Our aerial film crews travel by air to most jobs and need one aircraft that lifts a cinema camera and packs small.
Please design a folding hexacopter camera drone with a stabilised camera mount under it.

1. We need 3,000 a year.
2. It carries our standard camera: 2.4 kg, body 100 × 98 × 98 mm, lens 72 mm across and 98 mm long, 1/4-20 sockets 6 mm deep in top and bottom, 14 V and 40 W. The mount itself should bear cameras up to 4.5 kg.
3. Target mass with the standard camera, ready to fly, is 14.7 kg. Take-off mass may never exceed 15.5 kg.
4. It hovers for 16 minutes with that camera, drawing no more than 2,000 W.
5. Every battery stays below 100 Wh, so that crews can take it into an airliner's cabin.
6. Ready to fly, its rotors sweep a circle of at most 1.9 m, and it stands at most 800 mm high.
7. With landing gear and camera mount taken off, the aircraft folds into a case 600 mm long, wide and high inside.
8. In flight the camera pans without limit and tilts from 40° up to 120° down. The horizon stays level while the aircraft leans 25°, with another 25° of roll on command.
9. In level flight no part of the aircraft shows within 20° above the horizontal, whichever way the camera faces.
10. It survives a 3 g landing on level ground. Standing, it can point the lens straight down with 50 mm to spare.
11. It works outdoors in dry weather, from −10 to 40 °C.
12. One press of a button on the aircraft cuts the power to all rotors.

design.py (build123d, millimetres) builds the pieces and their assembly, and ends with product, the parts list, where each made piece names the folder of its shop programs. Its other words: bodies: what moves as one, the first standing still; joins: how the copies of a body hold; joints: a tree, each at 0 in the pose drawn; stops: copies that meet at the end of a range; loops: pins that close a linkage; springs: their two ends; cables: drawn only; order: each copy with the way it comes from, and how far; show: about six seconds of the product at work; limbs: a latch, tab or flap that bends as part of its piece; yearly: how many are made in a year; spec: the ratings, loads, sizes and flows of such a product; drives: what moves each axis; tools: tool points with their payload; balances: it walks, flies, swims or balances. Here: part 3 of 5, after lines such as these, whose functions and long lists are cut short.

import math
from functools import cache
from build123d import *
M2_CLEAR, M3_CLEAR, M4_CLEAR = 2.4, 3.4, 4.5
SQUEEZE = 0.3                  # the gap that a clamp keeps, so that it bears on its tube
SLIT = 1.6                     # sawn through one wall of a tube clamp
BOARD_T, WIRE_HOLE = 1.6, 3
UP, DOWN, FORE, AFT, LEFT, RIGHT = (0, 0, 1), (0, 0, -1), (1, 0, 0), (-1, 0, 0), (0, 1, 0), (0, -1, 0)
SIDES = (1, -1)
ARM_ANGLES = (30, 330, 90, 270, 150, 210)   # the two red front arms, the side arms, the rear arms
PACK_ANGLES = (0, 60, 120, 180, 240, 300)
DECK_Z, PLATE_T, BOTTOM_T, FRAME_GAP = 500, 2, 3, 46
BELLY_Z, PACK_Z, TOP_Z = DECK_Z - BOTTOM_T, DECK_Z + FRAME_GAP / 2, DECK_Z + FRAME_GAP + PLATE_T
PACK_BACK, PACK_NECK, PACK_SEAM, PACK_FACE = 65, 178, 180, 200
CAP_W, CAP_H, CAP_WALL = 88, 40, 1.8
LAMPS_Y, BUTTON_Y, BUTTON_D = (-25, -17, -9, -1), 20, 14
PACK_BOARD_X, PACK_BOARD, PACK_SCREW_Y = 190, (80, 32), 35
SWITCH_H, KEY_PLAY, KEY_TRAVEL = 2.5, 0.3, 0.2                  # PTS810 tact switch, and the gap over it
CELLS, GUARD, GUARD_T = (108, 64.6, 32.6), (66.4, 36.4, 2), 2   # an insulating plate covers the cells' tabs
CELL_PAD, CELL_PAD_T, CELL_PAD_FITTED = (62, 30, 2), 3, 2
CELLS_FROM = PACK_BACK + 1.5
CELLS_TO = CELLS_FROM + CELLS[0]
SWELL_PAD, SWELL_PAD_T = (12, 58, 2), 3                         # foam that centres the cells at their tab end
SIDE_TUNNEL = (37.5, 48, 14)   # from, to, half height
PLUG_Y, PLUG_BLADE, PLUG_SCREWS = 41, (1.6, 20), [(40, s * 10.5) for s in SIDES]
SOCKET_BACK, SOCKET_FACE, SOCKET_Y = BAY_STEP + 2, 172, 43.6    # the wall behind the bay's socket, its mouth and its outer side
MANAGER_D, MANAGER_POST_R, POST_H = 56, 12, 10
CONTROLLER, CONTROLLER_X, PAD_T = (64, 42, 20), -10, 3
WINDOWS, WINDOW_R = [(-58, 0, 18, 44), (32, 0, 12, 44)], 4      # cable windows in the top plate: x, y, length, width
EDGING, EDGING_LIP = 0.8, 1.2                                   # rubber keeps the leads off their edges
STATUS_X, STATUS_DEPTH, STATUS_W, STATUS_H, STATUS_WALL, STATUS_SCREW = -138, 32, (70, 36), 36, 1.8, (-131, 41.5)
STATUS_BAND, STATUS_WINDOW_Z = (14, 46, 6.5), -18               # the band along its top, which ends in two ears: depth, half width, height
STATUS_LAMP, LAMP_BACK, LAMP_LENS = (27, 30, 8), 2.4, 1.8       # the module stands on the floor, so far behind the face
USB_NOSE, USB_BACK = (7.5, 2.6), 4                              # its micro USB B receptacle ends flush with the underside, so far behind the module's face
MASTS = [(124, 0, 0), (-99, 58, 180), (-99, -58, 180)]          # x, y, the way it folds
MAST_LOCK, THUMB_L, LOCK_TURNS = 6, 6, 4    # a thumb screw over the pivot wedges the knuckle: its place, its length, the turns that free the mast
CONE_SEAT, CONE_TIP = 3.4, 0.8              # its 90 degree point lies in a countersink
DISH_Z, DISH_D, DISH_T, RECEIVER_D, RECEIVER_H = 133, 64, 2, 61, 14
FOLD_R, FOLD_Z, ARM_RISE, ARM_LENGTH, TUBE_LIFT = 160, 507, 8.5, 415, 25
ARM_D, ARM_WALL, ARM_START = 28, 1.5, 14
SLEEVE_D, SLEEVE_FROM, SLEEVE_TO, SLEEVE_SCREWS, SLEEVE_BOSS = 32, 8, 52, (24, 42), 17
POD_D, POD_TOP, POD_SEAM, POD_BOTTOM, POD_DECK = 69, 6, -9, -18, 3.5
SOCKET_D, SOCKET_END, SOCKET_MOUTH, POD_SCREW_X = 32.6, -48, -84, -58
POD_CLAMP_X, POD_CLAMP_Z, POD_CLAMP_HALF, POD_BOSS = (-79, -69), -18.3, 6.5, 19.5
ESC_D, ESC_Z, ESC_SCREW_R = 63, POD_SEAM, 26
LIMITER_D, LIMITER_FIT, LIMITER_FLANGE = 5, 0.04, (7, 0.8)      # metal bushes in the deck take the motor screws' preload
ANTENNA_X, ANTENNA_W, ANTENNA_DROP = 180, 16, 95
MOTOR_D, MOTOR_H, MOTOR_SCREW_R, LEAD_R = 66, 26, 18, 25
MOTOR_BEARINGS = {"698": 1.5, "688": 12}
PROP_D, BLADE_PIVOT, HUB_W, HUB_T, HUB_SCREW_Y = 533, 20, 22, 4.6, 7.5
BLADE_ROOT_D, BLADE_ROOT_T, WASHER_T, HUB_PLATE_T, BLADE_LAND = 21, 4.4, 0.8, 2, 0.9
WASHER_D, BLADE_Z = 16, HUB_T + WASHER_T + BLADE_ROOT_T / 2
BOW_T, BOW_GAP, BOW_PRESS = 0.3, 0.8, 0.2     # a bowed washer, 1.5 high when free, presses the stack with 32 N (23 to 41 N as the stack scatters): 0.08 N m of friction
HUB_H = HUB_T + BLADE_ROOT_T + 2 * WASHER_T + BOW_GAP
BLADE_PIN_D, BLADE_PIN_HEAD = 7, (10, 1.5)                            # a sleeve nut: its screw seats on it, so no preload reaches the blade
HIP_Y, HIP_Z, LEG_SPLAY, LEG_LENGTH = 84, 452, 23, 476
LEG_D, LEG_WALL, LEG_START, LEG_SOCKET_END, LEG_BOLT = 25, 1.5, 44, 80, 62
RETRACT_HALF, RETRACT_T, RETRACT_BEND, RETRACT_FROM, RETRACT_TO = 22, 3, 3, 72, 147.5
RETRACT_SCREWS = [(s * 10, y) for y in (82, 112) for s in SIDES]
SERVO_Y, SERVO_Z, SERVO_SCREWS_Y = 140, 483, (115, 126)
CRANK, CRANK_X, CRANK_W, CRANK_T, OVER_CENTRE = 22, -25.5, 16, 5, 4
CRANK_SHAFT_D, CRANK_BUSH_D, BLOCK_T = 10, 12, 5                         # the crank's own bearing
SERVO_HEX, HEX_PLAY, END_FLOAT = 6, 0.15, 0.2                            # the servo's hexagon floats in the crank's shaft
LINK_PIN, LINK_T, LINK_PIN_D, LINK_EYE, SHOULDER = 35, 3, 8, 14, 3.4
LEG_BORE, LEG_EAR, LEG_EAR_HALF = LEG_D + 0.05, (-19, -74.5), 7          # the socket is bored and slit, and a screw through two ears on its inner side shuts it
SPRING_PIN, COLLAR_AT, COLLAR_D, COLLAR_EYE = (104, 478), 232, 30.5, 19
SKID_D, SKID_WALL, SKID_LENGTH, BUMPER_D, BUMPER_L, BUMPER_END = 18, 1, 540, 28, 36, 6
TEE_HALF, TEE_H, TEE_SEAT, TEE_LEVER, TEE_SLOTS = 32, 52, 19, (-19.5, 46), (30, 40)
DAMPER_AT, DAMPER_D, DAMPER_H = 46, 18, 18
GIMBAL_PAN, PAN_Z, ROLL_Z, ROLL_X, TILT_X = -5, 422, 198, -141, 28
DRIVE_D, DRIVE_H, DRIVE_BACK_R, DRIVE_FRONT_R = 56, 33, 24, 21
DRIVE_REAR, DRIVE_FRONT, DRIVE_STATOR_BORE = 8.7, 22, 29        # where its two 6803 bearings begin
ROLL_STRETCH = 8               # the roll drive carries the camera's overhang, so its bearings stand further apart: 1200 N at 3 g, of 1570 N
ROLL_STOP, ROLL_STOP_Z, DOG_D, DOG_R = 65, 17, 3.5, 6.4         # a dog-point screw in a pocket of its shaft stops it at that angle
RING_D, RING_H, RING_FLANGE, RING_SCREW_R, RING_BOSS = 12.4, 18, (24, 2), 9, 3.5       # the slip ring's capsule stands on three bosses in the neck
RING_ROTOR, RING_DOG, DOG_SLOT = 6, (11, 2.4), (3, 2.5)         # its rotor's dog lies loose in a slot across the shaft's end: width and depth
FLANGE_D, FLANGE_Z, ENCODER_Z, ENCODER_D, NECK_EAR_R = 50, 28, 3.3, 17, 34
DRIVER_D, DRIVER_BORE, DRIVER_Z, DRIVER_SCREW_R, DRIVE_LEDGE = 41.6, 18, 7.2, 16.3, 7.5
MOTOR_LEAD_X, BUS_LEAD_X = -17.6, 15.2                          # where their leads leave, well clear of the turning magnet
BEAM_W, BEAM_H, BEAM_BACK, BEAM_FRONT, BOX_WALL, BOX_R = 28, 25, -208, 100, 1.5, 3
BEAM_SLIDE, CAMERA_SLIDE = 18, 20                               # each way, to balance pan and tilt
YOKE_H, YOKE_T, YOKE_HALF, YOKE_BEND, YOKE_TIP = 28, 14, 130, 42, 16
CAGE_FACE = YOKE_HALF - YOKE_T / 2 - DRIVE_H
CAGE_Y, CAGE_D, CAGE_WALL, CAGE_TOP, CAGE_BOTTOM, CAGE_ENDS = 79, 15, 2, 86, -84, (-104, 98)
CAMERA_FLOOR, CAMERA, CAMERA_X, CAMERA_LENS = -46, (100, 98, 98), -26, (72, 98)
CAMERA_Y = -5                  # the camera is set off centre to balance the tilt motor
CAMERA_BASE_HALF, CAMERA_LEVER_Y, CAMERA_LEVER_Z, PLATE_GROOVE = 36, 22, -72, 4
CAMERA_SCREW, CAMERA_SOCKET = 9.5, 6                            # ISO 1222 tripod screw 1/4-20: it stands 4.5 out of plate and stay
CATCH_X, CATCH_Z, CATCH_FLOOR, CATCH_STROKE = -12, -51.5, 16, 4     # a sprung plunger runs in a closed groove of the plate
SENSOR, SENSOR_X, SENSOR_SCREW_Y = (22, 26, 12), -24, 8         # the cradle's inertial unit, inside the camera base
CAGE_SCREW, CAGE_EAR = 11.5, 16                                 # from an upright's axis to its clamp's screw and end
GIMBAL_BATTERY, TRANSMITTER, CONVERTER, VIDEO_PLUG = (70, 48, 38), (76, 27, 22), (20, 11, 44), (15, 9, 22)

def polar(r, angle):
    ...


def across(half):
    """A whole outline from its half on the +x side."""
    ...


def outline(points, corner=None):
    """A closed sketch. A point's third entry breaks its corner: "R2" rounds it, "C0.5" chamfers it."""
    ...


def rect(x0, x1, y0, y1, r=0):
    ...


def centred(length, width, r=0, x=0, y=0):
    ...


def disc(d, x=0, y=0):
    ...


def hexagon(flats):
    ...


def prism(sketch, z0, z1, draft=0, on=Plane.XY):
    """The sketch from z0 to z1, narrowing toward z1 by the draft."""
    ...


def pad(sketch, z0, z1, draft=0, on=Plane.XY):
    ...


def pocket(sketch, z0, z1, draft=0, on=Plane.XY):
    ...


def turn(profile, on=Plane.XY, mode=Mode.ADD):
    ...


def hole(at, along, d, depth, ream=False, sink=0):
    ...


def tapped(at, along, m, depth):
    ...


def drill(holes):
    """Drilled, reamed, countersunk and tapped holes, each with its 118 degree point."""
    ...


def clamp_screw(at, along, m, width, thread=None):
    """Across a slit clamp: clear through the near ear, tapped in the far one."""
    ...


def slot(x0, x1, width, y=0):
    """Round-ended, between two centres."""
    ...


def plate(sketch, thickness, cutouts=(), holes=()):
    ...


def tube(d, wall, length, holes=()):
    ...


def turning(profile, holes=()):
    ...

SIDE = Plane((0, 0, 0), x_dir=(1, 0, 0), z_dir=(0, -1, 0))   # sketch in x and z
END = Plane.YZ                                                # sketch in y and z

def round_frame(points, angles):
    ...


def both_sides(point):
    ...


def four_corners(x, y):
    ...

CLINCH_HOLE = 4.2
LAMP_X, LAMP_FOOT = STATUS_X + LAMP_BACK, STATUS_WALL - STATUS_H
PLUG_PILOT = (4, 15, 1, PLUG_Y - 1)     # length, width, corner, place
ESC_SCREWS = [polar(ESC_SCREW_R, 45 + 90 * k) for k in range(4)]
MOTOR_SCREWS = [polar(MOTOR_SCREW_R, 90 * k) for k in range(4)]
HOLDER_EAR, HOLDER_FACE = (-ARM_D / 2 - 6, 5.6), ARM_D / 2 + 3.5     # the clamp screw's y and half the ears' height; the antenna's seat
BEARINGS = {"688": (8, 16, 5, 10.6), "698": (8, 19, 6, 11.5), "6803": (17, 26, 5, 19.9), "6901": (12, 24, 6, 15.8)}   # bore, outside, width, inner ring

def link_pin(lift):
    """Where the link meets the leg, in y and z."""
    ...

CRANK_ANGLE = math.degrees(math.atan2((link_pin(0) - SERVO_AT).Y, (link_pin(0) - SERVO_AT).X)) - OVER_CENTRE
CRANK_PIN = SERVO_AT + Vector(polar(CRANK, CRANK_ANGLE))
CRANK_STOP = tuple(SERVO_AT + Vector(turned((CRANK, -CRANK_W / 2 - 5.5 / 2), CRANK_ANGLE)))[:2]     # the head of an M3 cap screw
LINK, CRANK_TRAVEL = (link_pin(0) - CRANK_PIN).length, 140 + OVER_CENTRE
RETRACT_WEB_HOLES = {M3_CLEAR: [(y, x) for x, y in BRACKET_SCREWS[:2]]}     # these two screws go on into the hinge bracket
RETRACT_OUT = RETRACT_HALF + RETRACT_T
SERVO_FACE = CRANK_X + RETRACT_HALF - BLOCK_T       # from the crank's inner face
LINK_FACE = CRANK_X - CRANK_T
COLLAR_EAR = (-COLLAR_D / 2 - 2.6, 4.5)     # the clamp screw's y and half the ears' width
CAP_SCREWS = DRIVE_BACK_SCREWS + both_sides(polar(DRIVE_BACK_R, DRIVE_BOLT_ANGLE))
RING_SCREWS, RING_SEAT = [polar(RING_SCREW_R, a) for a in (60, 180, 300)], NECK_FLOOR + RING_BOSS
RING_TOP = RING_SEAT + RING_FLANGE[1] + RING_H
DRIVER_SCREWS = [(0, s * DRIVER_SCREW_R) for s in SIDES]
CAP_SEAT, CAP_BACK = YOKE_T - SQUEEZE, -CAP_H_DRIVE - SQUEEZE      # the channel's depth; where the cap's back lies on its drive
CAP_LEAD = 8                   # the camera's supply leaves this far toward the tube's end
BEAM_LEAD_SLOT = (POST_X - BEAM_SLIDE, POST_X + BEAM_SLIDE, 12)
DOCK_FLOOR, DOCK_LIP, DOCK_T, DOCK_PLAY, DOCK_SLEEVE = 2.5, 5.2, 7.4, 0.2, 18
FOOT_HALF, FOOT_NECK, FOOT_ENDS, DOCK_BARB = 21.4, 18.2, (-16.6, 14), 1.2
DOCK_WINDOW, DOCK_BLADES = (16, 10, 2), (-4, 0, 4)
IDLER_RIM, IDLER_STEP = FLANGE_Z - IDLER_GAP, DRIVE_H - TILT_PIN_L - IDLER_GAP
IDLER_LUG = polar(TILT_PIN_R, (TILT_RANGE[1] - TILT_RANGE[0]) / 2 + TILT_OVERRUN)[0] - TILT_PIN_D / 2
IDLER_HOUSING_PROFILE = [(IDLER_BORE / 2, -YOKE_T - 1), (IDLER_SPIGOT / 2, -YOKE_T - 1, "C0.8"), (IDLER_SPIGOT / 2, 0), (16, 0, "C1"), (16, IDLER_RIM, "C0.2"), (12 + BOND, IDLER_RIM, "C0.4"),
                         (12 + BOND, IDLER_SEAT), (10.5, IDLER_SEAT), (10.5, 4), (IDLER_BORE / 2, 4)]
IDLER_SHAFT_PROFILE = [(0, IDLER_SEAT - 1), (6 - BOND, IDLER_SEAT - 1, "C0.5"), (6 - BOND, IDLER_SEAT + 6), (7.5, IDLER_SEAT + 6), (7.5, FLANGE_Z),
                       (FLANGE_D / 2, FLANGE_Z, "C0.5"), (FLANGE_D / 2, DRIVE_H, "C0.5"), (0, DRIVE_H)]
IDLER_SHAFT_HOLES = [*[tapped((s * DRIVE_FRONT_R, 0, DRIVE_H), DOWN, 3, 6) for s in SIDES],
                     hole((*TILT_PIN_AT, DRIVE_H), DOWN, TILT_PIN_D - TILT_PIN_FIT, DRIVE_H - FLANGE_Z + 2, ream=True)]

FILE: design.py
@cache
def make_idler_housing():
    """Its rim is milled away where the tilt pin runs. A jig holds the lug forward while it is bonded into the yoke"""
    with BuildPart() as part:
        turn(IDLER_HOUSING_PROFILE)
        pocket(rect(IDLER_LUG, FLANGE_D / 2, -FLANGE_D / 2, FLANGE_D / 2), IDLER_RIM, IDLER_STEP)
    return part.part


@cache
def make_idler_shaft():
    return turning(IDLER_SHAFT_PROFILE, IDLER_SHAFT_HOLES)


CLAMP_OFFSET, CLAMP_H, CLAMP_WING = CAGE_FACE - CAGE_Y, 28, 4
CLAMP_HALF, CLAMP_BORE = 10.5, CAGE_D + 0.05
TILT_CLAMP_SECTION = outline(across([(26, CLAMP_OFFSET, "R1"), (26, CLAMP_OFFSET - CLAMP_WING, "R1"), (CLAMP_HALF, CLAMP_OFFSET - CLAMP_WING, "R2"), (CLAMP_HALF, -CAGE_EAR, "R1")]))
TILT_CLAMP_HOLES = [hole((0, 0, CLAMP_H), DOWN, CLAMP_BORE, CLAMP_H + 2, ream=True), *clamp_screw((CLAMP_HALF, -CAGE_SCREW, CLAMP_H / 2), AFT, 4, 2 * CLAMP_HALF),
                    *[hole((s * DRIVE_FRONT_R, CLAMP_OFFSET, CLAMP_H / 2), RIGHT, M3_CLEAR, CLAMP_WING + 1) for s in SIDES]]


@cache
def make_tilt_clamp():
    return plate(TILT_CLAMP_SECTION, CLAMP_H, [rect(-SLIT / 2, SLIT / 2, -CAGE_EAR, 0)], TILT_CLAMP_HOLES)


CORNER, CORNER_FROM = (25, 20), -22
CORNER_HOLES = [hole((0, 0, CORNER[1] / 2), DOWN, CLAMP_BORE, CORNER[1] + 2, ream=True), hole((0, CORNER_FROM, 0), LEFT, CAGE_D + 0.1, 13),
                *clamp_screw((CORNER[0] / 2, CAGE_SCREW, 0), AFT, 4, CORNER[0])]
CAGE_BAR_LENGTH = 2 * (CAGE_Y + CORNER_FROM + 13)


@cache
def make_cage_corner():
    with BuildPart() as part:
        pad(centred(*CORNER, BOX_R), -CORNER_FROM, -CAGE_EAR, 0, SIDE)
        pocket(rect(-SLIT / 2, SLIT / 2, 0, CAGE_EAR), -CORNER[1], CORNER[1])
        drill(CORNER_HOLES)
    return part.part


@cache
def make_cage_upright():
    return tube(CAGE_D, CAGE_WALL, CAGE_ENDS[1] - CAGE_ENDS[0])


@cache
def make_cage_bar():
    return tube(CAGE_D, CAGE_WALL, CAGE_BAR_LENGTH)


PLATE_BED, CAMERA_BASE_SIDE, CAMERA_BASE_FOOT = CAMERA_FLOOR - 9, 28, CAGE_BOTTOM - 14
BASE_ROOF, BASE_FLOOR = PLATE_BED - 3, CAMERA_BASE_FOOT + 3
CAMERA_BASE_SECTION = outline(across([(21.3, PLATE_BED), (16.75, CAMERA_FLOOR - 1), (CAMERA_BASE_SIDE, CAMERA_FLOOR - 1, "R1"), (CAMERA_BASE_SIDE, CAMERA_BASE_FOOT, "R4")]))
CAMERA_BASE_VOID = outline(across([(16, BASE_FLOOR), (16, CAMERA_LEVER_Z + 5), (25, CAMERA_LEVER_Z + 5), (25, BASE_ROOF)]), "R3")
CAMERA_BASE_HOLES = [
    hole((0, CAMERA_BASE_SIDE, CAGE_BOTTOM), RIGHT, CLAMP_BORE, 2 * CAMERA_BASE_SIDE + 2, ream=True),
    tapped((20, -CAMERA_BASE_SIDE, PLATE_BED + 3.5), LEFT, 4, 10), tapped((CATCH_X, CAMERA_BASE_SIDE, CATCH_Z), RIGHT, 5, 11),
    *[h for s in SIDES for h in clamp_screw((CAMERA_BASE_HALF, s * CAMERA_LEVER_Y, CAMERA_LEVER_Z), AFT, 4, 2 * CAMERA_BASE_HALF, 17)],
    *[hole((SENSOR_X, s * SENSOR_SCREW_Y, CAMERA_BASE_FOOT), UP, M3_CLEAR, 4) for s in SIDES]]
CATCH_GROOVE = (CATCH_X - CAMERA_SLIDE, CATCH_X + CAMERA_SLIDE, 4)      # centres and width
CAMERA_PLATE_SECTION = outline(across([(8, PLATE_BED + PLATE_GROOVE, "R0.5"), (8, PLATE_BED), (21, PLATE_BED, "C0.4"), (15.9, CAMERA_FLOOR)]))
CAMERA_PLATE_ENDS = (-68, 40)
CAMERA_PLATE_HOLES = [hole((CAMERA_X, 0, CAMERA_FLOOR), DOWN, 6.6, 7)]     # 1/4-20 camera screw


@cache
def make_camera_base():
    with BuildPart() as part:
        pad(CAMERA_BASE_SECTION, -CAMERA_BASE_HALF, CAMERA_BASE_HALF, 0, END)
        pocket(CAMERA_BASE_VOID, -CAMERA_BASE_HALF, CAMERA_BASE_HALF, 0, END)
        pocket(centred(SLIT, 2 * CAMERA_BASE_SIDE), CAMERA_BASE_FOOT, BASE_ROOF - 1)
        drill(CAMERA_BASE_HOLES)
    return part.part


CAMERA_TOP, STAY_W, STAY_FOOT, STAY_WEB = CAMERA_FLOOR + CAMERA[2], 32, 5, (3, 8)
STAY_SLOT = (CAMERA_X - CAMERA_SLIDE, CAMERA_X + CAMERA_SLIDE, 6.6)     # centres and width
STAY_SECTION = outline([
    (STAY_SLOT[0] - 7, CAMERA_TOP, "R1"), (STAY_WEB[1], CAMERA_TOP, "R1"), (STAY_WEB[1], CAGE_TOP - 12, "R3"), (10.5, CAGE_TOP - 7, "R6"), (10.5, CAGE_TOP + 10.5, "R10"), (-10.5, CAGE_TOP + 10.5, "R10"),
    (-10.5, CAGE_TOP - 10.5, "R10"), (STAY_WEB[0], CAGE_TOP - 10.5, "R1.5"), (STAY_WEB[0], CAMERA_TOP + STAY_FOOT, "R1.5"), (STAY_SLOT[0] - 7, CAMERA_TOP + STAY_FOOT, "R1")])
STAY_HOLES = [hole((0, CAGE_TOP, STAY_W), DOWN, CAGE_D + 0.1, STAY_W + 1)]


@cache
def make_top_stay():
    """Ties the camera's top to the upper bar, by a slot that follows the plate's slide"""
    with BuildPart() as part:
        add(plate(STAY_SECTION, STAY_W, holes=STAY_HOLES))
        pocket(slot(*STAY_SLOT, STAY_W / 2), -CAMERA_TOP, -CAMERA_TOP - STAY_FOOT - 1, 0, SIDE)
    return part.part


@cache
def make_camera_plate():
    with BuildPart() as part:
        pad(CAMERA_PLATE_SECTION, *CAMERA_PLATE_ENDS, 0, END)
        pocket(slot(*CATCH_GROOVE, CATCH_Z), -CATCH_FLOOR, -CAMERA_BASE_SIDE, 0, SIDE)
        drill(CAMERA_PLATE_HOLES)
    return part.part


# ---------------------------------------------------------------- bought parts

BUTTON_HEADS = {2.5: (4.7, 1.4, 1.5), 3: (5.7, 1.65, 2), 4: (7.6, 2.2, 2.5), 5: (9.5, 2.75, 3)}   # ISO 7380: head, height, key
NUTS = {3: (5.5, 2.4, 4), 4: (7, 3.2, 5)}                                      # ISO 10511: flats, hexagon, height


@cache
def make_screw(m, length):
    head, height, key = BUTTON_HEADS[m]
    with BuildPart() as part:
        turn([(0, -length), (m / 2, -length, "C0.3"), (m / 2, 0), (head / 2, 0), (head / 2, 0.3 * height), (0.27 * head, height), (0, height)])
        pocket(hexagon(key), height, 0.4 * height)
    return part.part


@cache
def make_cap_screw(m, length):
    head = {2: 3.8, 3: 5.5, 4: 7}[m]     # ISO 4762
    with BuildPart() as part:
        turn([(0, -length), (m / 2, -length, "C0.2"), (m / 2, 0), (head / 2, 0), (head / 2, m), (0, m)])
        pocket(hexagon(0.75 * m), m, m / 2)
    return part.part


@cache
def make_tapping_screw(d, length):
    with BuildPart() as part:
        turn([(0, -length), (0.1 * d, -length), (d / 2, 0.8 * d - length), (d / 2, 0), (0.95 * d, 0), (0.95 * d, 0.48 * d), (0.63 * d, 0.83 * d), (0, 0.83 * d)])
        pocket(outline(round_frame([(0.1 * d, -0.1 * d), (0.45 * d, -0.1 * d), (0.45 * d, 0.1 * d)], (0, 90, 180, 270))), 0.83 * d, 0.4 * d)
    return part.part


@cache
def make_set_screw(length):
    with BuildPart() as part:
        turn([(0, -length), (2, -length, "C0.45"), (2, 0), (0, 0)])
        pocket(hexagon(2), 0, -1.9)
    return part.part


@cache
def make_shoulder_screw(d, shoulder, m, thread, head):
    with BuildPart() as part:
        turn([(0, -shoulder - thread), (m / 2, -shoulder - thread, "C0.3"), (m / 2, -shoulder), (d / 2, -shoulder), (d / 2, 0), (head / 2, 0), (head / 2, m, "C0.4"), (0, m)])
        pocket(hexagon(d / 2), m, m / 3)
    return part.part


@cache
def make_thumb_screw():
    with BuildPart() as part:
        turn([(0, -THUMB_L), (CONE_TIP / 2, -THUMB_L), (1.5, 1.5 - CONE_TIP / 2 - THUMB_L), (1.5, 0), (2.5, 0), (2.5, 2.5), (4, 2.5), (4, 5.5, "C0.4"), (0, 5.5)])
        with PolarLocations(4.2, 12):
            pocket(disc(1.2), 2.5, 5.5)
    return part.part


@cache
def make_lock_nut(m):
    flats, body, height = NUTS[m]
    with BuildPart() as part:
        pad(hexagon(flats), 0, body)
        pad(disc(0.94 * flats), body, height, 14)
        pocket(disc(m), 0, height)
    return part.part


@cache
def make_clinch_nut():
    return turning([(1.5, -0.9), (CLINCH_HOLE / 2, -0.9), (CLINCH_HOLE / 2, 0), (3.15, 0), (3.15, 1.5), (1.5, 1.5)])


@cache
def make_washer(bore, d, t):
    return plate(disc(d), t, [disc(bore)])


@cache
def make_bowed_washer():
    """Its crown is drawn into the plate that it presses on."""
    r, rise = WASHER_D / 2, BOW_GAP + BOW_PRESS - BOW_T
    with BuildPart() as part:
        with BuildSketch(SIDE):
            with BuildLine():
                arcs = [ThreePointArc((-r - 0.1, z), (0, z + rise), (r + 0.1, z)) for z in (-0.02, BOW_T - 0.02)]
                for end in (0, 1):
                    Line(*[arc @ end for arc in arcs])
            make_face()
        extrude(amount=r + 1, both=True)
        add(prism(disc(WASHER_D), -1, 2), mode=Mode.INTERSECT)
        pocket(disc(BLADE_PIN_D + 0.2), -1, 2)
    return part.part


@cache
def make_clip(groove, d, t):
    return plate(disc(d), t, [disc(groove), rect(0, d, -0.6, 0.6)])


@cache
def make_grommet(d, length, wall, lip):
    """For a hole of that diameter, with its lip on z = 0."""
    r = d / 2
    return turning([(r - wall, lip, "R0.3"), (r + 1.2, lip, "R0.3"), (r + 1.2, 0), (r + 0.1, 0), (r + 0.1, -length, "C0.3"), (r - wall, -length)])


@cache
def make_limiter():
    (d, t), length = LIMITER_FLANGE, POD_TOP - POD_DECK
    return turning([(1.6, t), (d / 2, t), (d / 2, 0), ((LIMITER_D + LIMITER_FIT) / 2, 0), ((LIMITER_D + LIMITER_FIT) / 2, -length, "C0.2"), (1.6, -length)])


@cache
def make_blade_pin():
    """A sleeve nut, with a key socket in its flat head."""
    (d, t), top = BLADE_PIN_HEAD, HUB_H + HUB_PLATE_T
    with BuildPart() as part:
        turn([(0, 0.1), (d / 2, 0.1), (d / 2, t + 0.1), (BLADE_PIN_D / 2, t + 0.1), (BLADE_PIN_D / 2, top, "C0.3"), (2.5, top), (2.5, top - 9), (0, top - 9)])
        pocket(hexagon(3), 0, 2.2)
    return part.part


@cache
def make_standoff():
    return plate(hexagon(5.5), POST_H, [disc(3)])


@cache
def make_inner_ring(size):
    bore, _, width, ring = BEARINGS[size]
    return plate(disc(ring), width, [disc(bore)])


@cache
def make_outer_ring(size):
    _, d, width, ring = BEARINGS[size]
    r, land = ring / 2 + 0.02, d / 2 - 1.4 if size != "6901" else d / 2 - 1.7
    return turning([(r, 0.3), (land, 0.3), (land, 0), (d / 2, 0, "C0.3"), (d / 2, width, "C0.3"), (land, width), (land, width - 0.3), (r, width - 0.3)])


@cache
def make_stator(bore, d, z, height, slots):
    """The laminated core with its wound teeth."""
    root, tip = bore / 2 + 0.16 * (d - bore) / 2 + 1, d / 2 - 1.5
    with BuildPart() as part:
        turn([(bore / 2, z), (root, z), (root, z - 2, "C1"), (tip, z - 2, "C1"), (tip, z), (d / 2, z), (d / 2, z + height), (tip, z + height),
              (tip, z + height + 2, "C1"), (root, z + height + 2, "C1"), (root, z + height), (bore / 2, z + height)])
        with PolarLocations(0, slots, 180 / slots):
            pocket(rect(root - 0.3, d, -0.5, 0.5), z - 3, z + height + 3)
    return part.part


@cache
def make_magnet_ring(d, bore, gap, z0, z1, magnets_z, magnets_h, poles):
    """A steel ring lined with magnets."""
    with BuildPart() as part:
        pad(disc(d), z0, z1)
        pocket(disc(bore), z0, z1)
        with PolarLocations(0, poles):
            pad(rect(gap / 2, bore / 2 + 0.2, -1.25 * gap / poles, 1.25 * gap / poles), magnets_z, magnets_z + magnets_h)
    return part.part


@cache
def make_case(length, width, height):
    """A cased electronic unit with its socket at the -x end."""
    with BuildPart() as part:
        pad(centred(length, width, 3), 0, height)
        chamfer(part.faces().sort_by(Axis.Z)[-1].edges(), 1)
        pocket(centred(0.5 * width, 0.4 * height, 0, 0, height / 2), -length / 2, 4 - length / 2, 0, END)
    return part.part


@cache
def make_flight_controller():
    length, width, height = CONTROLLER
    with BuildPart() as part:
        pad(centred(length, width, 4), 0, height - 3)
        pad(outline([(-8, height - 3), (-5, height), (17, height), (20, height - 3)]), -width / 2, width / 2, 0, SIDE)
        for s in SIDES:
            pocket(centred(width - 10, 9, 0, 0, 8), s * length / 2, s * (length / 2 - 5), 0, END)
    return part.part


@cache
def make_receiver():
    r = RECEIVER_D / 2
    return turning([(0, 0), (r, 0), (r, RECEIVER_H - 3, "R3"), (r - 8, RECEIVER_H, "R20"), (0, RECEIVER_H)])


@cache
def make_status_lamp():
    """Its origin lies in the middle of its lens, on the case's face."""
    (width, height, depth), (wide, thick), foot = STATUS_LAMP, USB_NOSE, LAMP_FOOT - STATUS_WINDOW_Z
    with BuildPart() as part:
        pad(rect(0, depth, -width / 2, width / 2, 1.5), foot, foot + height)
        pad(centred(16, 14, 2), 0, -LAMP_LENS, 0, END)
        pad(centred(thick, wide, 0.5, USB_BACK), foot, foot - STATUS_WALL)
        pocket(centred(1.85, 6.9, 0.3, USB_BACK), foot - STATUS_WALL, foot - STATUS_WALL + 5)
    return part.part


@cache
def make_cells():
    """Six pouch cells, taped into a block."""
    length, width, height = CELLS
    with BuildPart() as part:
        for k in range(6):
            pad(centred(width, height / 6, 1.2, 0, (k - 2.5) * height / 6), 0, length, 0, END)
    return part.part


@cache
def make_bay_socket():
    thick, wide = PLUG_BLADE
    with BuildPart() as part:
        pad(rect(SIDE_TUNNEL[0] + 0.2, SOCKET_Y, -13.7, 13.7, 1), SOCKET_BACK, SOCKET_FACE, 0, END)
        pocket(centred(thick + 0.3, wide + 0.6, 0, PLUG_Y), SOCKET_FACE, SOCKET_FACE - 8.5, 0, END)
        pocket(centred(thick + 2, wide + 2.3, 0, PLUG_Y), SOCKET_FACE, SOCKET_FACE - 1.5, 30, END)     # funnel
        for p in PLUG_SCREWS:
            pocket(disc(2, *p), SOCKET_BACK, SOCKET_BACK + 4, 0, END)
    return part.part


@cache
def make_pack_plug():
    length, width, corner, y = PLUG_PILOT
    with BuildPart() as part:
        pad(rect(SIDE_TUNNEL[0] + 0.4, 43.2, -13, 13, 1), SOCKET_FACE + 0.3, PACK_NECK, 0, END)
        pad(centred(length - 0.1, width - 0.1, corner, y), PACK_NECK, PACK_SEAM, 0, END)
        pad(centred(*PLUG_BLADE, 0, PLUG_Y), SOCKET_FACE - 8, SOCKET_FACE + 0.3, 0, END)
        chamfer(part.faces().sort_by(Axis.X)[0].edges(), 0.5)
        for p in PLUG_SCREWS:
            pocket(disc(2, *p), PACK_NECK, PACK_NECK - 4, 0, END)
    return part.part


@cache
def make_antenna():
    with BuildPart() as part:
        pad(rect(-7, 7, -ANTENNA_DROP, -26, 2), -HOLDER_FACE, -HOLDER_FACE - 5, 4, SIDE)
        pocket(centred(3.6, 22, 1.5, 0, -35), -HOLDER_FACE - 5, -HOLDER_FACE - 3.8, 0, SIDE)
        pocket(centred(ANTENNA_W, 1.6, 0, 0, 22 - ANTENNA_DROP), -HOLDER_FACE - 5, -HOLDER_FACE - 4.4, 0, SIDE)
    return part.part


SERVO_LENGTH, CRANK_SHOULDER = 32, 8
SERVO_NOSE = CRANK_T + END_FLOAT - CRANK_SHOULDER - SERVO_FACE


@cache
def make_servo_case():
    with BuildPart() as part:
        pad(rect(-30, 10, -9, 9, 2), 0, -SERVO_LENGTH)
        pocket(disc(8.05), 0, -8)
        with Locations(*[(y - SERVO_Y, 0) for y in SERVO_SCREWS_Y]):
            pocket(disc(3), 0, -6)
    return part.part


@cache
def make_servo_output():
    with BuildPart() as part:
        pad(disc(8), -8, 0)
        pad(hexagon(SERVO_HEX), 0, SERVO_NOSE)
        pocket(disc(3), SERVO_NOSE, SERVO_NOSE - 6)
    return part.part


SPRING_TOP = Vector(RETRACT_HALF - SHOULDER / 2, *SPRING_PIN)
SPRING_FOOT = (Pos(0, HIP_Y, HIP_Z) * Rot(LEG_SPLAY, 0, 0) * Pos(0, COLLAR_EYE + 1.1, -COLLAR_AT)).position
SPRING_LENGTH, SPRING_WAY = (SPRING_TOP - SPRING_FOOT).length, (SPRING_FOOT - SPRING_TOP).normalized()
SPRING_AT = Plane(SPRING_TOP, x_dir=SPRING_WAY.cross(Vector(FORE)).cross(SPRING_WAY), z_dir=SPRING_WAY).location


@cache
def make_leg_spring():
    """Fifty coils with one long shank, stretched with the leg down to 34 N; 7 N are left with it up."""
    wire, loop, start, end = 0.9, 2.6, SPRING_LENGTH - 132, SPRING_LENGTH - 45
    with BuildPart() as part:
        for z in (0.1, SPRING_LENGTH - 0.6):      # open hooks, drawn shut
            with Locations(Pos(0, 0, z) * Rot(0, 90, 0)):
                Torus(loop, wire / 2)
        pad(disc(6.6), start, end)
        pocket(disc(6.6 - 2 * wire), start, end)
        for hook, coil in ((2.8, start), (SPRING_LENGTH - 3.3, end)):
            pad(disc(wire), hook, coil)
            pad(rect(-wire / 2, 3, -wire / 2, wire / 2), coil - wire / 2, coil + wire / 2)
    return part.part


@cache
def make_lever(thread, handle, shank=0):
    """A clamping lever on an M4 stud."""
    with BuildPart() as part:
        turn([(0, -thread), (2, -thread, "C0.4"), (2, 0), (4.2, 0), (4.8, shank + 12, "R2"), (0, shank + 12)])
        with Locations((0, 0, shank)):
            pad(outline([(0, 5), (10, 8), (handle, 9, "R1"), (handle, 13.5, "R1.5"), (0, 11)]), -3.5, 3.5, 0, SIDE)
    return part.part


@cache
def make_damper():
    r = DAMPER_D / 2
    return turning([(0, 6), (1.5, 6), (1.5, 0), (r - 2, 0), (r - 2, 2), (r + 0.5, DAMPER_H / 2, "R10"), (r - 2, DAMPER_H - 2), (r - 2, DAMPER_H), (1.5, DAMPER_H), (1.5, DAMPER_H - 6), (0, DAMPER_H - 6)])


@cache
def make_slip_ring_case():
    """It stands on its flange, in the sizes of the neck's underside."""
    d, t = RING_FLANGE
    with BuildPart() as part:
        turn([(RING_ROTOR / 2 + 0.05, RING_SEAT), (d / 2, RING_SEAT), (d / 2, RING_SEAT + t), (RING_D / 2, RING_SEAT + t), (RING_D / 2, RING_TOP, "C0.5"), (0, RING_TOP),
              (0, RING_SEAT + RING_H), (RING_ROTOR / 2 + 0.05, RING_SEAT + RING_H)])
        with Locations(*RING_SCREWS):
            pocket(disc(2.6), RING_SEAT, RING_SEAT + t)
    return part.part


RING_END = 0.4 - ENCODER_Z - DOG_SLOT[1]


@cache
def make_slip_ring_core():
    with BuildPart() as part:
        turn([(0, RING_END), (RING_ROTOR / 2, RING_END, "C0.3"), (RING_ROTOR / 2, RING_SEAT + RING_H), (0, RING_SEAT + RING_H)])
        pad(centred(*RING_DOG), RING_END + 4, RING_END + 0.6)
        pad(centred(*RING_DOG), RING_END + 0.6, RING_END, 30)
    return part.part


@cache
def make_gimbal_battery():
    """It stands on its foot, in the dock's sizes."""
    length, width, height = GIMBAL_BATTERY
    sole, front = DOCK_FLOOR + 0.1, DOCK_FLOOR + length
    with BuildPart() as part:
        pad(outline(four_corners(width / 2, height / 2)[:2] + four_corners(width / 2, height / 2)[:1:-1], "C7"), DOCK_T + 0.1, front)
        chamfer(part.faces().sort_by(Axis.Z)[-1].edges(), 4)
        pad(centred(18, 14, 2), front, front + 3)
        pad(rect(-FOOT_HALF, FOOT_HALF, *FOOT_ENDS, 1), sole, DOCK_LIP - 0.1)
        pad(rect(-FOOT_NECK, FOOT_NECK, *FOOT_ENDS), sole, DOCK_T + 0.1)
        for x in DOCK_BLADES:
            pocket(rect(x - 0.6, x + 0.6, -height, 4.5), 0, DOCK_T - 0.5)
    return part.part


@cache
def make_dock_connector():
    length, width, corner = DOCK_WINDOW
    with BuildPart() as part:
        pad(centred(length + 3, width + 3, corner), 0, -2)
        pad(centred(length - 0.1, width - 0.1, corner), 0, DOCK_FLOOR)
        for x in DOCK_BLADES:
            pad(centred(0.8, 8, 0, x), DOCK_FLOOR, DOCK_T - 1)
    return part.part


@cache
def make_cradle_sensor():
    with BuildPart() as part:
        add(make_case(*SENSOR))
        with Locations(*both_sides((0, SENSOR_SCREW_Y))):
            pocket(disc(3), 0, 6)
    return part.part


@cache
def make_catch_body():
    with BuildPart() as part:
        pad(disc(5), -7, 0)
        pad(hexagon(7), 0, 9)
        pocket(disc(3.1), -7, 9)
    return part.part


@cache
def make_catch_pin():
    tip = CATCH_FLOOR + 0.5 - CAMERA_BASE_SIDE
    return turning([(0, tip), (1.5, tip, "C0.3"), (1.5, 9), (3, 9), (3, 12), (4.5, 13), (4.5, 16, "R1"), (0, 16)])

@cache
def make_dog_screw():
    with BuildPart() as part:
        turn([(0, -20), (DOG_D / 2, -20, "C0.2"), (DOG_D / 2, -17.5), (2.5, -17.5, "C0.4"), (2.5, 0), (0, 0)])
        pocket(hexagon(2.5), 0, -3)
    return part.part


@cache
def make_dowel(d, length):
    return turning([(0, 0), (d / 2, 0, "C0.2"), (d / 2, length, "C0.2"), (0, length)])


@cache
def make_oval_grommet():
    """For the beam's slot, with its lip on z = 0."""
    x0, x1, width = BEAM_LEAD_SLOT
    with BuildPart() as part:
        pad(slot(x0, x1, width + 2.4), 0, -0.8)
        pad(slot(x0, x1, width + 0.2), 0, 2)
        pocket(slot(x0, x1, width - 2), -0.8, 2)
    return part.part


@cache
def make_edging(length, width):
    """Edge trim laid round a window of the top plate, with its lip on z = 0."""
    def window(grow):
        return centred(length + 2 * grow, width + 2 * grow, WINDOW_R + grow)

    with BuildPart() as part:
        pad(window(EDGING_LIP), 0, EDGING)
        pad(window(0.1), 0, -PLATE_T)
        pocket(window(-EDGING), EDGING, -PLATE_T)
    return part.part


@cache
def make_tube_plug():
    r = CAGE_D / 2 - CAGE_WALL + 0.1
    return turning([(0, 3), (CAGE_D / 2, 3, "R2"), (CAGE_D / 2, 0), (r, 0), (r, -9, "C0.6"), (r - 1.5, -9), (r - 1.5, 1), (0, 1)])


@cache
def make_video_converter():
    with BuildPart() as part:
        pad(centred(*CONVERTER[:2], 3), 0, CONVERTER[2])
        chamfer(part.faces().sort_by(Axis.Z)[-1].edges(), 2)
        pocket(centred(10.5, 2.5), 0, 7)    # mini HDMI socket
    return part.part


@cache
def make_video_plug():
    with BuildPart() as part:
        pad(centred(*VIDEO_PLUG[:2], 3), 0, -VIDEO_PLUG[2], 3)
        pad(centred(10.5, 2.5), 0, 6.5)
    return part.part


@cache
def make_camera():
    """A box-shaped cinema camera with its prime lens, standing on z = 0."""
    length, width, height = CAMERA
    d, reach = CAMERA_LENS
    front = Plane((length / 2, 0, height / 2), z_dir=FORE)
    with BuildPart() as part:
        pad(outline([(-width / 2, 0), (width / 2, 0), (width / 2, height), (-width / 2, height)], "C7"), -length / 2, length / 2, 0, END)
        chamfer(part.faces().sort_by(Axis.X)[0].edges(), 4)
        for s in SIDES:
            pad(rect(-38, 36, 34, 86, 5), s * width / 2, s * (width / 2 + 4), 20, SIDE)
            with Locations(*[(x, 0, 0) for x in range(-32, 36, 8)]):
                pocket(rect(-2, 2, 12, 28, 1.5), s * width / 2, s * (width / 2 - 2), 0, SIDE)
        with Locations(*[(x, 0) for x in range(-36, 0, 6)]):
            pocket(centred(3, 56, 1), height, height - 2)
        turn([(0, 0), (d / 2 + 3, 0), (d / 2 + 3, 10), (d / 2 - 4, 12), (d / 2 - 4, 24), (d / 2 - 1, 26), (d / 2 - 1, 40), (d / 2 - 2.5, 41), (d / 2 - 2.5, 45), (d / 2, 46), (d / 2, 76),
              (d / 2 - 1.5, 77), (d / 2 - 1.5, 84), (d / 2, 85), (d / 2, reach, "C1"), (d / 2 - 3, reach), (d / 2 - 8, reach - 7), (0, reach - 4)], front)
        add([prism(Rot(0, 0, 10 * k) * centred(2, 2.4, 0, d / 2), 49, 73, 0, front) for k in range(36)], mode=Mode.SUBTRACT)     # the focus ring's ribs
        pocket(disc(6.35), 0, CAMERA_SOCKET)
        pocket(disc(6.35), height, height - CAMERA_SOCKET)
    return part.part


@cache
def make_camera_screw():
    with BuildPart() as part:
        turn([(0, -CAMERA_SCREW), (3.175, -CAMERA_SCREW, "C0.5"), (3.175, 0), (7, 0), (7, 3, "C0.6"), (0, 3)])
        pocket(centred(15, 1.6), 3, 1.5)
    return part.part


# ---------------------------------------------------------------- putting it together

PLACES, BODIES, JOINS, JOINTS, STOPS, LOOPS, SPRINGS, LIMBS, DRIVES, ORDER = {}, {"frame": []}, [], [], [], [], [], [], [], []
HERE, FLIP = Location(), Rot(180, 0, 0)


def at(point, way=UP, across=None):
    return Plane(point, x_dir=across, z_dir=way).location


def spot(place, point=(0, 0, 0)):
    return [round(v, 3) for v in (place * Pos(*point)).position]


def heading(place, way):
    return [round(v, 5) for v in (Location((0, 0, 0), place.orientation) * Pos(*way)).position]


def copy_of(name, body, place):
    PLACES.setdefault(name, []).append(place)
    BODIES.setdefault(body, []).append(f"{name}-{len(PLACES[name])}")
    return BODIES[body][-1]


def put(steps, name, body, place, way=UP, travel=30, **joins):
    """One copy, brought from a direction of its own frame. Each keyword is a join to another copy."""
    copy = copy_of(name, body, place)
    steps.append({"put": [copy], "from": heading(place, way), "travel": travel} if steps else {"put": [copy]})
    JOINS.extend([copy, other, how] for how, other in joins.items())
    return copy


def way_in(frame, way, travel, path):
    return {"path": [heading(frame, p) for p in path]} if path else {"from": heading(frame, way), "travel": travel}


def put_all(steps, name, body, frame, points, way=UP, travel=20, path=None, **joins):
    """Copies that come in side by side along their axes, such as a ring of screws."""
    copies = [copy_of(name, body, frame * at(p, way)) for p in points]
    steps.append({"put": copies, **way_in(frame, way, travel, path)})
    JOINS.extend([copy, other, how] for copy in copies for how, other in joins.items())
    return copies


def put_group(steps, name, group, frame=HERE, way=UP, travel=60, path=None):
    steps += [{"group": name, "steps": group}, {"put": ["@" + name], **(way_in(frame, way, travel, path) if steps else {})}]


def put_bearing(steps, size, fixed, moving, place, way, seat):
    outer, inner = copy_of(f"Bearing {size} outer", fixed, place), copy_of(f"Bearing {size} inner", moving, place)
    steps.append({"put": [outer, inner], "from": heading(place, way), "travel": 30})
    JOINS.append([outer, seat, "glue"])
    return inner


def level(points, z):
    return [(x, y, z) for x, y in points]


def hinge(name, on, moves, place, axis, **more):
    JOINTS.append({"name": name, "type": "hinge", "on": on, "moves": moves, "at": spot(place), "axis": heading(place, axis), **more})


def stop(joint, angle, *between):
    STOPS.append({"joint": joint, "at": angle, "between": list(between)})


CORNERS = [Rot(0, 0, a) for a in ARM_ANGLES]
ARMS = [c * Pos(FOLD_R, 0, FOLD_Z) * Rot(0, -ARM_RISE, 0) for c in CORNERS]
PODS = [a * Pos(ARM_LENGTH, 0, TUBE_LIFT) for a in ARMS]
BAYS = [Rot(0, 0, a) * Pos(0, 0, PACK_Z) for a in PACK_ANGLES]
SPINS = [1 if a % 120 == 90 else -1 for a in ARM_ANGLES]      # the front right rotor turns anticlockwise, neighbours the other way
MAST_FEET = [Pos(x, y, TOP_Z) * Rot(0, 0, way) for x, y, way in MASTS]
MAST_SIDES = (-1, -1, 1)                                      # where each foot has its screw heads; the lead passes opposite
GEAR = {"left": HERE, "right": Rot(0, 0, 180)}
GIMBAL = Rot(0, 0, GIMBAL_PAN)
PAN_DRIVE = Pos(0, 0, PAN_Z) * FLIP
ROLL_DRIVE = GIMBAL * at((ROLL_X, 0, ROLL_Z), FORE, UP)
TILT_DRIVE = GIMBAL * at((TILT_X, YOKE_HALF - YOKE_T / 2, ROLL_Z), RIGHT, AFT)
IDLER = GIMBAL * at((TILT_X, YOKE_T / 2 - YOKE_HALF, ROLL_Z), LEFT, AFT)
CAGE = GIMBAL * Pos(TILT_X, 0, ROLL_Z)
CRADLE = CAGE * Pos(0, CAMERA_Y, 0)
CONVERTER_AT = GIMBAL * Pos(-94, 0, 286) * Rot(0, 5, 0)
ARM_FOLD, SIDE_ARM_FOLD, BLADE_FOLD = 100, 86.5, (-105, 110)


def build_motor(n, motor):
    arm, rotor, steps, bell_steps, turning_part = f"arm {n}", f"rotor {n}", [], [], motor * Rot(0, 0, 90)
    base = put(steps, "Motor base", arm, motor)
    rings = [put_bearing(steps, size, arm, rotor, motor * Pos(0, 0, MOTOR_BEARINGS[size]), DOWN, base) for size in ("688", "698")]
    put(steps, "Grommet 8", arm, motor * Pos(LEAD_R, 0, 3.5), press=base)
    stator = put(steps, "Motor stator", arm, motor, glue=base)
    bell = put(bell_steps, "Motor bell", rotor, turning_part)
    shaft = put(bell_steps, "Motor shaft", rotor, turning_part, travel=35, press=bell)
    magnets = put(bell_steps, "Motor magnet ring", rotor, turning_part, DOWN, glue=bell)
    put_group(steps, f"bell {n}", bell_steps, motor)
    JOINS.extend([ring, shaft, "glue"] for ring in rings)
    put(steps, "Motor circlip", rotor, turning_part * Pos(0, 0, MOTOR_BEARINGS["698"] - 0.8), DOWN, 10, snap=shaft)
    hinge(rotor, arm, rotor, motor, (0, 0, SPINS[n - 1]))
    DRIVES.append({"joint": rotor, "by": [stator, magnets], "rated": 1.1, "peak": 1.8, "speed": 33000})
    return steps


def build_arm(n):
    arm, frame, pod_frame, steps, pod_steps, cover_steps = f"arm {n}", ARMS[n - 1], PODS[n - 1], [], [], []
    colour = "Red" if n <= 2 else "Black"
    pod = put(pod_steps, f"{colour} pod", arm, pod_frame)
    put_all(pod_steps, "Limiter", arm, pod_frame, level(MOTOR_SCREWS, POD_DECK), DOWN, press=pod)
    put_group(pod_steps, f"motor {n}", build_motor(n, pod_frame * Pos(0, 0, POD_TOP)), pod_frame)
    put_all(pod_steps, "Screw M3x8", arm, pod_frame, level(MOTOR_SCREWS, POD_DECK - LIMITER_FLANGE[1]), DOWN)
    put(pod_steps, "Speed controller", arm, pod_frame * Pos(0, 0, ESC_Z), DOWN)
    cover = put(cover_steps, f"{colour} pod cover", arm, pod_frame)
    put(cover_steps, "Lamp lens", arm, pod_frame, FORE, 10, glue=cover)
    put_group(pod_steps, f"pod cover {n}", cover_steps, pod_frame, DOWN, 20)
    put_all(pod_steps, "Tapping screw 2.2x9.5", arm, pod_frame, level(ESC_SCREWS, ESC_Z - 2.4), DOWN)

    pipe = put(steps, "Arm tube", arm, frame * at((ARM_START, 0, TUBE_LIFT), FORE, DOWN))
    sleeve = put(steps, "Root sleeve", arm, frame, AFT, 50, glue=pipe)
    for s in SIDES:
        put_all(steps, "Screw M2.5x5", arm, frame, [(x, s * SLEEVE_BOSS, TUBE_LIFT) for x in SLEEVE_SCREWS], (0, s, 0))
    if ARM_ANGLES[n - 1] % 180 == 90:
        collar = frame * Pos(ANTENNA_X, 0, TUBE_LIFT)
        holder = put(steps, "Antenna holder", arm, collar, FORE, 200, clamp=pipe)
        put_all(steps, "Tapping screw 2.2x13", arm, collar, [(0, HOLDER_EAR[0], -HOLDER_EAR[1])], DOWN)
        put(steps, "Antenna", arm, collar, LEFT, 10, glue=holder)
    put_group(steps, f"pod {n}", pod_steps, frame, FORE, 45)
    JOINS.append([pod, pipe, "clamp"])
    put_all(steps, "Tapping screw 2.2x9.5", arm, pod_frame, [(POD_SCREW_X, 0, POD_BOSS)])
    put_all(steps, "Tapping screw 2.2x13", arm, pod_frame, [(x, POD_CLAMP_HALF, POD_CLAMP_Z) for x in POD_CLAMP_X], LEFT)
    return steps, sleeve


def build_propeller(n):
    rotor, steps = f"rotor {n}", []
    frame = PODS[n - 1] * Pos(0, 0, POD_TOP + MOTOR_H) * Rot(0, 0, 90)
    pivots, spin = [(s * BLADE_PIVOT, 0) for s in SIDES], SPINS[n - 1]
    hub = put(steps, "Propeller hub", rotor, frame)
    put_all(steps, "Blade pin", rotor, frame, pivots, path=[(0, 0, -20)])
    put_all(steps, "Friction washer", rotor, frame, level(pivots, HUB_T))
    roots = [frame * Rot(0, 0, a) * Pos(BLADE_PIVOT, 0, BLADE_Z) for a in (0, 180)]
    blades = [put(steps, "Blade CCW" if spin > 0 else "Blade CW", f"blade {n}{k}", root) for k, root in zip("ab", roots)]
    washers = put_all(steps, "Friction washer", rotor, frame, level(pivots, BLADE_Z + BLADE_ROOT_T / 2))
    put_all(steps, "Spring washer", rotor, frame, level(pivots, HUB_H - BOW_GAP))
    put(steps, "Hub plate", rotor, frame * Pos(0, 0, HUB_H))
    put_all(steps, "Screw M5x8", rotor, frame, level(pivots, HUB_H + HUB_PLATE_T))
    put_group(ORDER, f"propeller {n}", steps, frame)
    put_all(ORDER, "Screw M3x20", rotor, frame, level(both_sides((0, HUB_SCREW_Y)), HUB_H + HUB_PLATE_T))
    for k, root, blade, washer in zip("ab", roots, blades, washers):
        hinge(f"blade {n}{k}", rotor, f"blade {n}{k}", root, (0, 0, spin), range=list(BLADE_FOLD), holds_by=[washer, blade])
        for angle in BLADE_FOLD:
            stop(f"blade {n}{k}", angle, blade, hub)


def build_pack(n, bay):
    frame, steps, cell_steps, cap_steps = BAYS[n - 1], [], [], []
    shell = put(steps, "Pack shell", "frame", frame)
    cells = put(cell_steps, "Cell block", "frame", frame * Pos(CELLS_FROM, 0, 0))
    for side in (HERE, FLIP):
        put(cell_steps, "Swell pad", "frame", frame * side * Pos(PACK_BACK + CELLS[0] - SWELL_PAD[0] / 2, 0, CELLS[2] / 2), glue=cells)
    put_group(steps, f"cells {n}", cell_steps, frame, FORE, 120)
    JOINS.append([cells, shell, "glue"])
    cell_end = frame * END.offset(CELLS_TO).location
    cushion = put(steps, "Cell pad", "frame", cell_end, glue=cells)
    put(steps, "Guard plate", "frame", cell_end * Pos(0, 0, CELL_PAD_FITTED), glue=cushion)
    put(steps, "Pack plug", "frame", frame, AFT)
    put_all(steps, "Cap screw M2x5", "frame", frame, [(PACK_SEAM, *p) for p in PLUG_SCREWS], FORE)
    cap = put(cap_steps, "Pack cap", "frame", frame)
    key = put(cap_steps, "Pack key", "frame", frame, AFT, weld=cap)
    root = LAMPS_Y[-1] + 4
    LIMBS.append({"name": f"button {n}", "of": key, "box": [[PACK_BOARD_X, root, -8], [PACK_FACE + 1, BUTTON_Y + 8, 8]],
                  "at": spot(frame, (PACK_FACE - CAP_WALL - 0.85, root, 0)), "axis": list(UP), "range": [0, round(math.degrees((KEY_PLAY + KEY_TRAVEL) / (BUTTON_Y - root)), 1)]})
    put(cap_steps, "Pack board", "frame", frame * END.offset(PACK_BOARD_X).location, DOWN)
    put_all(cap_steps, "Tapping screw 2.2x6.5", "frame", frame, [(PACK_BOARD_X, s * PACK_SCREW_Y, 0) for s in SIDES], AFT)
    put_group(steps, f"cap {n}", cap_steps, frame, FORE, 20)
    JOINS.append([cap, shell, "weld"])
    for side in (HERE, FLIP):
        put(steps, "Pack latch", "frame", frame * side, LEFT, 10, weld=cap, snap=bay)
    put_group(ORDER, f"pack {n}", steps, frame, FORE, 125)


def build_retract(side):
    frame, steps, crank_steps = GEAR[side], [], []
    leg, crank, link = (f"{side} {part}" for part in ("leg", "crank", "link"))
    hip = frame * Pos(0, HIP_Y, HIP_Z) * Rot(LEG_SPLAY, 0, 0)
    along = (0, *polar(1, CRANK_ANGLE))
    horn = frame * at((CRANK_X, SERVO_Y, SERVO_Z), AFT, along)
    housing = put(steps, "Retract housing", "frame", frame)
    servo = frame * at((BLOCK_T - RETRACT_HALF, SERVO_Y, SERVO_Z), AFT, LEFT)
    block = put(steps, "Bearing block", "frame", servo, DOWN, 20)
    JOINS.append([put(steps, "Servo bush", "frame", servo, travel=15, press=housing), block, "press"])
    rest, = put_all(steps, "Cap screw M3x5", "frame", frame, [(-RETRACT_OUT, *CRANK_STOP)], AFT)
    put_all(steps, "Spring screw", "frame", frame, [(RETRACT_HALF - SHOULDER, *SPRING_PIN)], AFT, 10)
    socket = put(steps, "Leg socket", leg, hip, DOWN)
    put_all(steps, "Cap screw M4x55", "frame", hip, [(-RETRACT_OUT, 0, 0)], AFT, 60)
    put_all(steps, "Lock nut M4", "frame", hip, [(RETRACT_OUT, 0, 0)], FORE)
    put_group(ORDER, f"{side} retract", steps, frame, path=[(0, 1, -2), (0, 110, 0)])
    put_all(ORDER, "Screw M3x12", "frame", frame, level(RETRACT_WEB_HOLES[M3_CLEAR], BELLY_Z - RETRACT_T), DOWN)
    put_all(ORDER, "Screw M3x6", "frame", frame, level(RETRACT_SCREWS, DECK_Z))
    case = copy_of("Servo case", "frame", servo)
    output = copy_of("Servo output", crank, horn * Pos(0, 0, SERVO_FACE))
    ORDER.append({"put": [case, output], "path": [heading(frame, (SERVO_NOSE + 0.3, 0, 0)), heading(frame, (0, 60, 0))]})
    put_all(ORDER, "Screw M3x12", "frame", frame, [(-RETRACT_OUT, y, SERVO_Z) for y in SERVO_SCREWS_Y], AFT)
    lever = put(crank_steps, "Crank", crank, horn)
    put(crank_steps, "Crank shaft", crank, horn, DOWN, weld=lever)
    put_group(ORDER, crank, crank_steps, horn, travel=15)
    put_all(ORDER, "Crank screw", crank, horn, [(0, 0, CRANK_T + END_FLOAT)], travel=15)
    rod = frame * at((LINK_FACE, CRANK_PIN.X, CRANK_PIN.Y), AFT, (0, *tuple(link_pin(0) - CRANK_PIN)[:2]))
    put(ORDER, "Link", link, rod * Pos(0, 0, (SHOULDER - LINK_T) / 2), travel=10)
    put_all(ORDER, "Crank pin", crank, rod, [(0, 0, SHOULDER)], travel=10)
    put_all(ORDER, "Link screw", leg, rod, [(LINK, 0, SHOULDER)], travel=25)
    stop(crank, 0, lever, rest)
    hinge(crank, "frame", crank, horn, DOWN, range=[0, CRANK_TRAVEL])
    hinge(link, crank, link, horn * Pos(CRANK, 0, 0), DOWN)
    hinge(leg, "frame", leg, hip, FORE)
    LOOPS.append({"between": [link, leg], "at": spot(rod, (LINK, 0, 0)), "axis": heading(hip, FORE)})
    DRIVES.append({"joint": crank, "by": [case, output], "rated": 2, "peak": 4, "speed": 60})
    return socket


def build_leg(side, socket):
    frame, leg, steps, skid_steps = GEAR[side], f"{side} leg", [], []
    hip = frame * Pos(0, HIP_Y, HIP_Z) * Rot(LEG_SPLAY, 0, 0)
    foot = hip * Pos(0, 0, -LEG_LENGTH) * frame           # both levers lie aft and to the right
    pipe = put(steps, "Leg tube", leg, hip * Pos(0, 0, TEE_SEAT - LEG_LENGTH))
    collar = hip * Pos(0, 0, -COLLAR_AT)
    put(steps, "Spring collar", leg, collar, UP, 200, clamp=pipe)
    put_all(steps, "Tapping screw 2.2x9.5", leg, collar, [(-COLLAR_EAR[1], COLLAR_EAR[0], 0)], AFT)
    tee = put(skid_steps, "Skid tee", leg, foot)
    skid = put(skid_steps, "Skid", leg, foot * END.offset(-SKID_LENGTH / 2).location, UP, 320, glue=tee)
    for s in SIDES:
        put(skid_steps, "Skid bumper", leg, foot * at((s * SKID_LENGTH / 2, 0, 0), (s, 0, 0)), UP, 40, press=skid)
    put_group(steps, f"{side} skid", skid_steps, foot, DOWN)
    JOINS.append([tee, pipe, "clamp"])
    x, z = TEE_LEVER
    put(steps, "Skid lever", leg, foot * at((x, -5, z), RIGHT, {"left": (0.2, 0, -1), "right": (-2, 0, -1)}[side]))
    put(steps, "Lock nut M4", leg, foot * at((x, 5, z), LEFT, UP))
    put_group(ORDER, f"{side} leg", steps, hip, DOWN)
    put_all(ORDER, "Screw M3x35", leg, hip, [(-14.6, 0, -LEG_BOLT)], AFT, 40)
    put_all(ORDER, "Lock nut M3", leg, hip, [(14.6, 0, -LEG_BOLT)], FORE)
    put_all(ORDER, "Screw M4x20", leg, hip, [(-LEG_EAR_HALF, *LEG_EAR)], AFT, 25)
    put_all(ORDER, "Lock nut M4", leg, hip, [(LEG_EAR_HALF, *LEG_EAR)], FORE)
    JOINS.append([socket, pipe, "clamp"])
    spring = copy_of("Leg spring", "frame", frame * SPRING_AT)
    ORDER.append({"put": [spring], "from": heading(frame, LEFT), "travel": 25})
    SPRINGS.append({"copy": spring, "from": ["frame", spot(frame, SPRING_TOP)], "to": [leg, spot(frame, SPRING_FOOT)]})


def build_drive(joint, fixed, frame, turning_part, axis, **more):
    steps, bell_steps = [], []
    kind, stretch = ("Roll", ROLL_STRETCH) if joint == "roll" else ("Drive", 0)
    ahead = Pos(0, 0, stretch)
    base = put(steps, f"{kind} base", fixed, frame)
    rings = [put_bearing(steps, "6803", fixed, joint, frame * Pos(0, 0, z), way, base) for z, way in ((DRIVE_REAR, DOWN), (DRIVE_FRONT + stretch, UP))]
    for z in sorted({0, stretch}):
        put(steps, "Lead sleeve", fixed, frame * Pos(MOTOR_LEAD_X, 0, DRIVE_LEDGE + z), press=base)
    stator = put(steps, "Drive stator", fixed, frame * ahead, glue=base)
    bell = put(bell_steps, "Drive bell", joint, turning_part * ahead)
    shaft = put(bell_steps, f"{kind} shaft", joint, turning_part, travel=45, glue=bell)
    magnets = put(bell_steps, "Drive magnet ring", joint, turning_part * ahead, DOWN, glue=bell)
    put_group(steps, f"{joint} bell", bell_steps, frame)
    JOINS.extend([ring, shaft, "glue"] for ring in rings)
    if stretch:
        put_all(steps, "Stop screw", fixed, frame, [(DOG_R + 20, 0, ROLL_STOP_Z)], FORE, 25)
    put(steps, "Drive circlip", joint, turning_part * Pos(0, 0, DRIVE_REAR - 1), DOWN, 15, snap=shaft)
    put(steps, "Encoder ring", joint, turning_part * Pos(0, 0, ENCODER_Z), DOWN, 15, glue=shaft)
    put_all(steps, "Board washer", fixed, frame, level(DRIVER_SCREWS, DRIVE_LEDGE), DOWN)
    put(steps, "Driver board", fixed, frame * Pos(0, 0, DRIVER_Z) * FLIP)
    put_all(steps, "Cap screw M2x5", fixed, frame, level(DRIVER_SCREWS, DRIVER_Z - BOARD_T), DOWN)
    speed = {"pan": 200, "roll": 30, "tilt": 100}[joint]
    hinge(joint, fixed, joint, frame, axis, **more)
    DRIVES.append({"joint": joint, "by": [stator, magnets], "rated": 0.4, "peak": 0.7, "speed": speed})
    return steps


def put_drive(steps, joint, fixed, frame, arm, axis, span):
    """A drive and its cap clamp the end of a box tube between them; two of the six screws pass through the tube."""
    put(steps, "Grommet 8", fixed, frame * Pos(BUS_LEAD_X, 0, 0), press=arm)
    put_group(steps, f"{joint} drive", build_drive(joint, fixed, frame, frame, axis, range=span), frame, UP, 30)
    cap = put(steps, "Drive cap", fixed, frame * Pos(0, 0, -SQUEEZE), DOWN, clamp=arm)
    put(steps, "Cap grommet", fixed, frame * at((-CAP_LEAD, 0, CAP_BACK), DOWN), press=cap)
    put_all(steps, "Screw M3x25", fixed, frame, level(CAP_SCREWS, CAP_BACK), DOWN, 30)
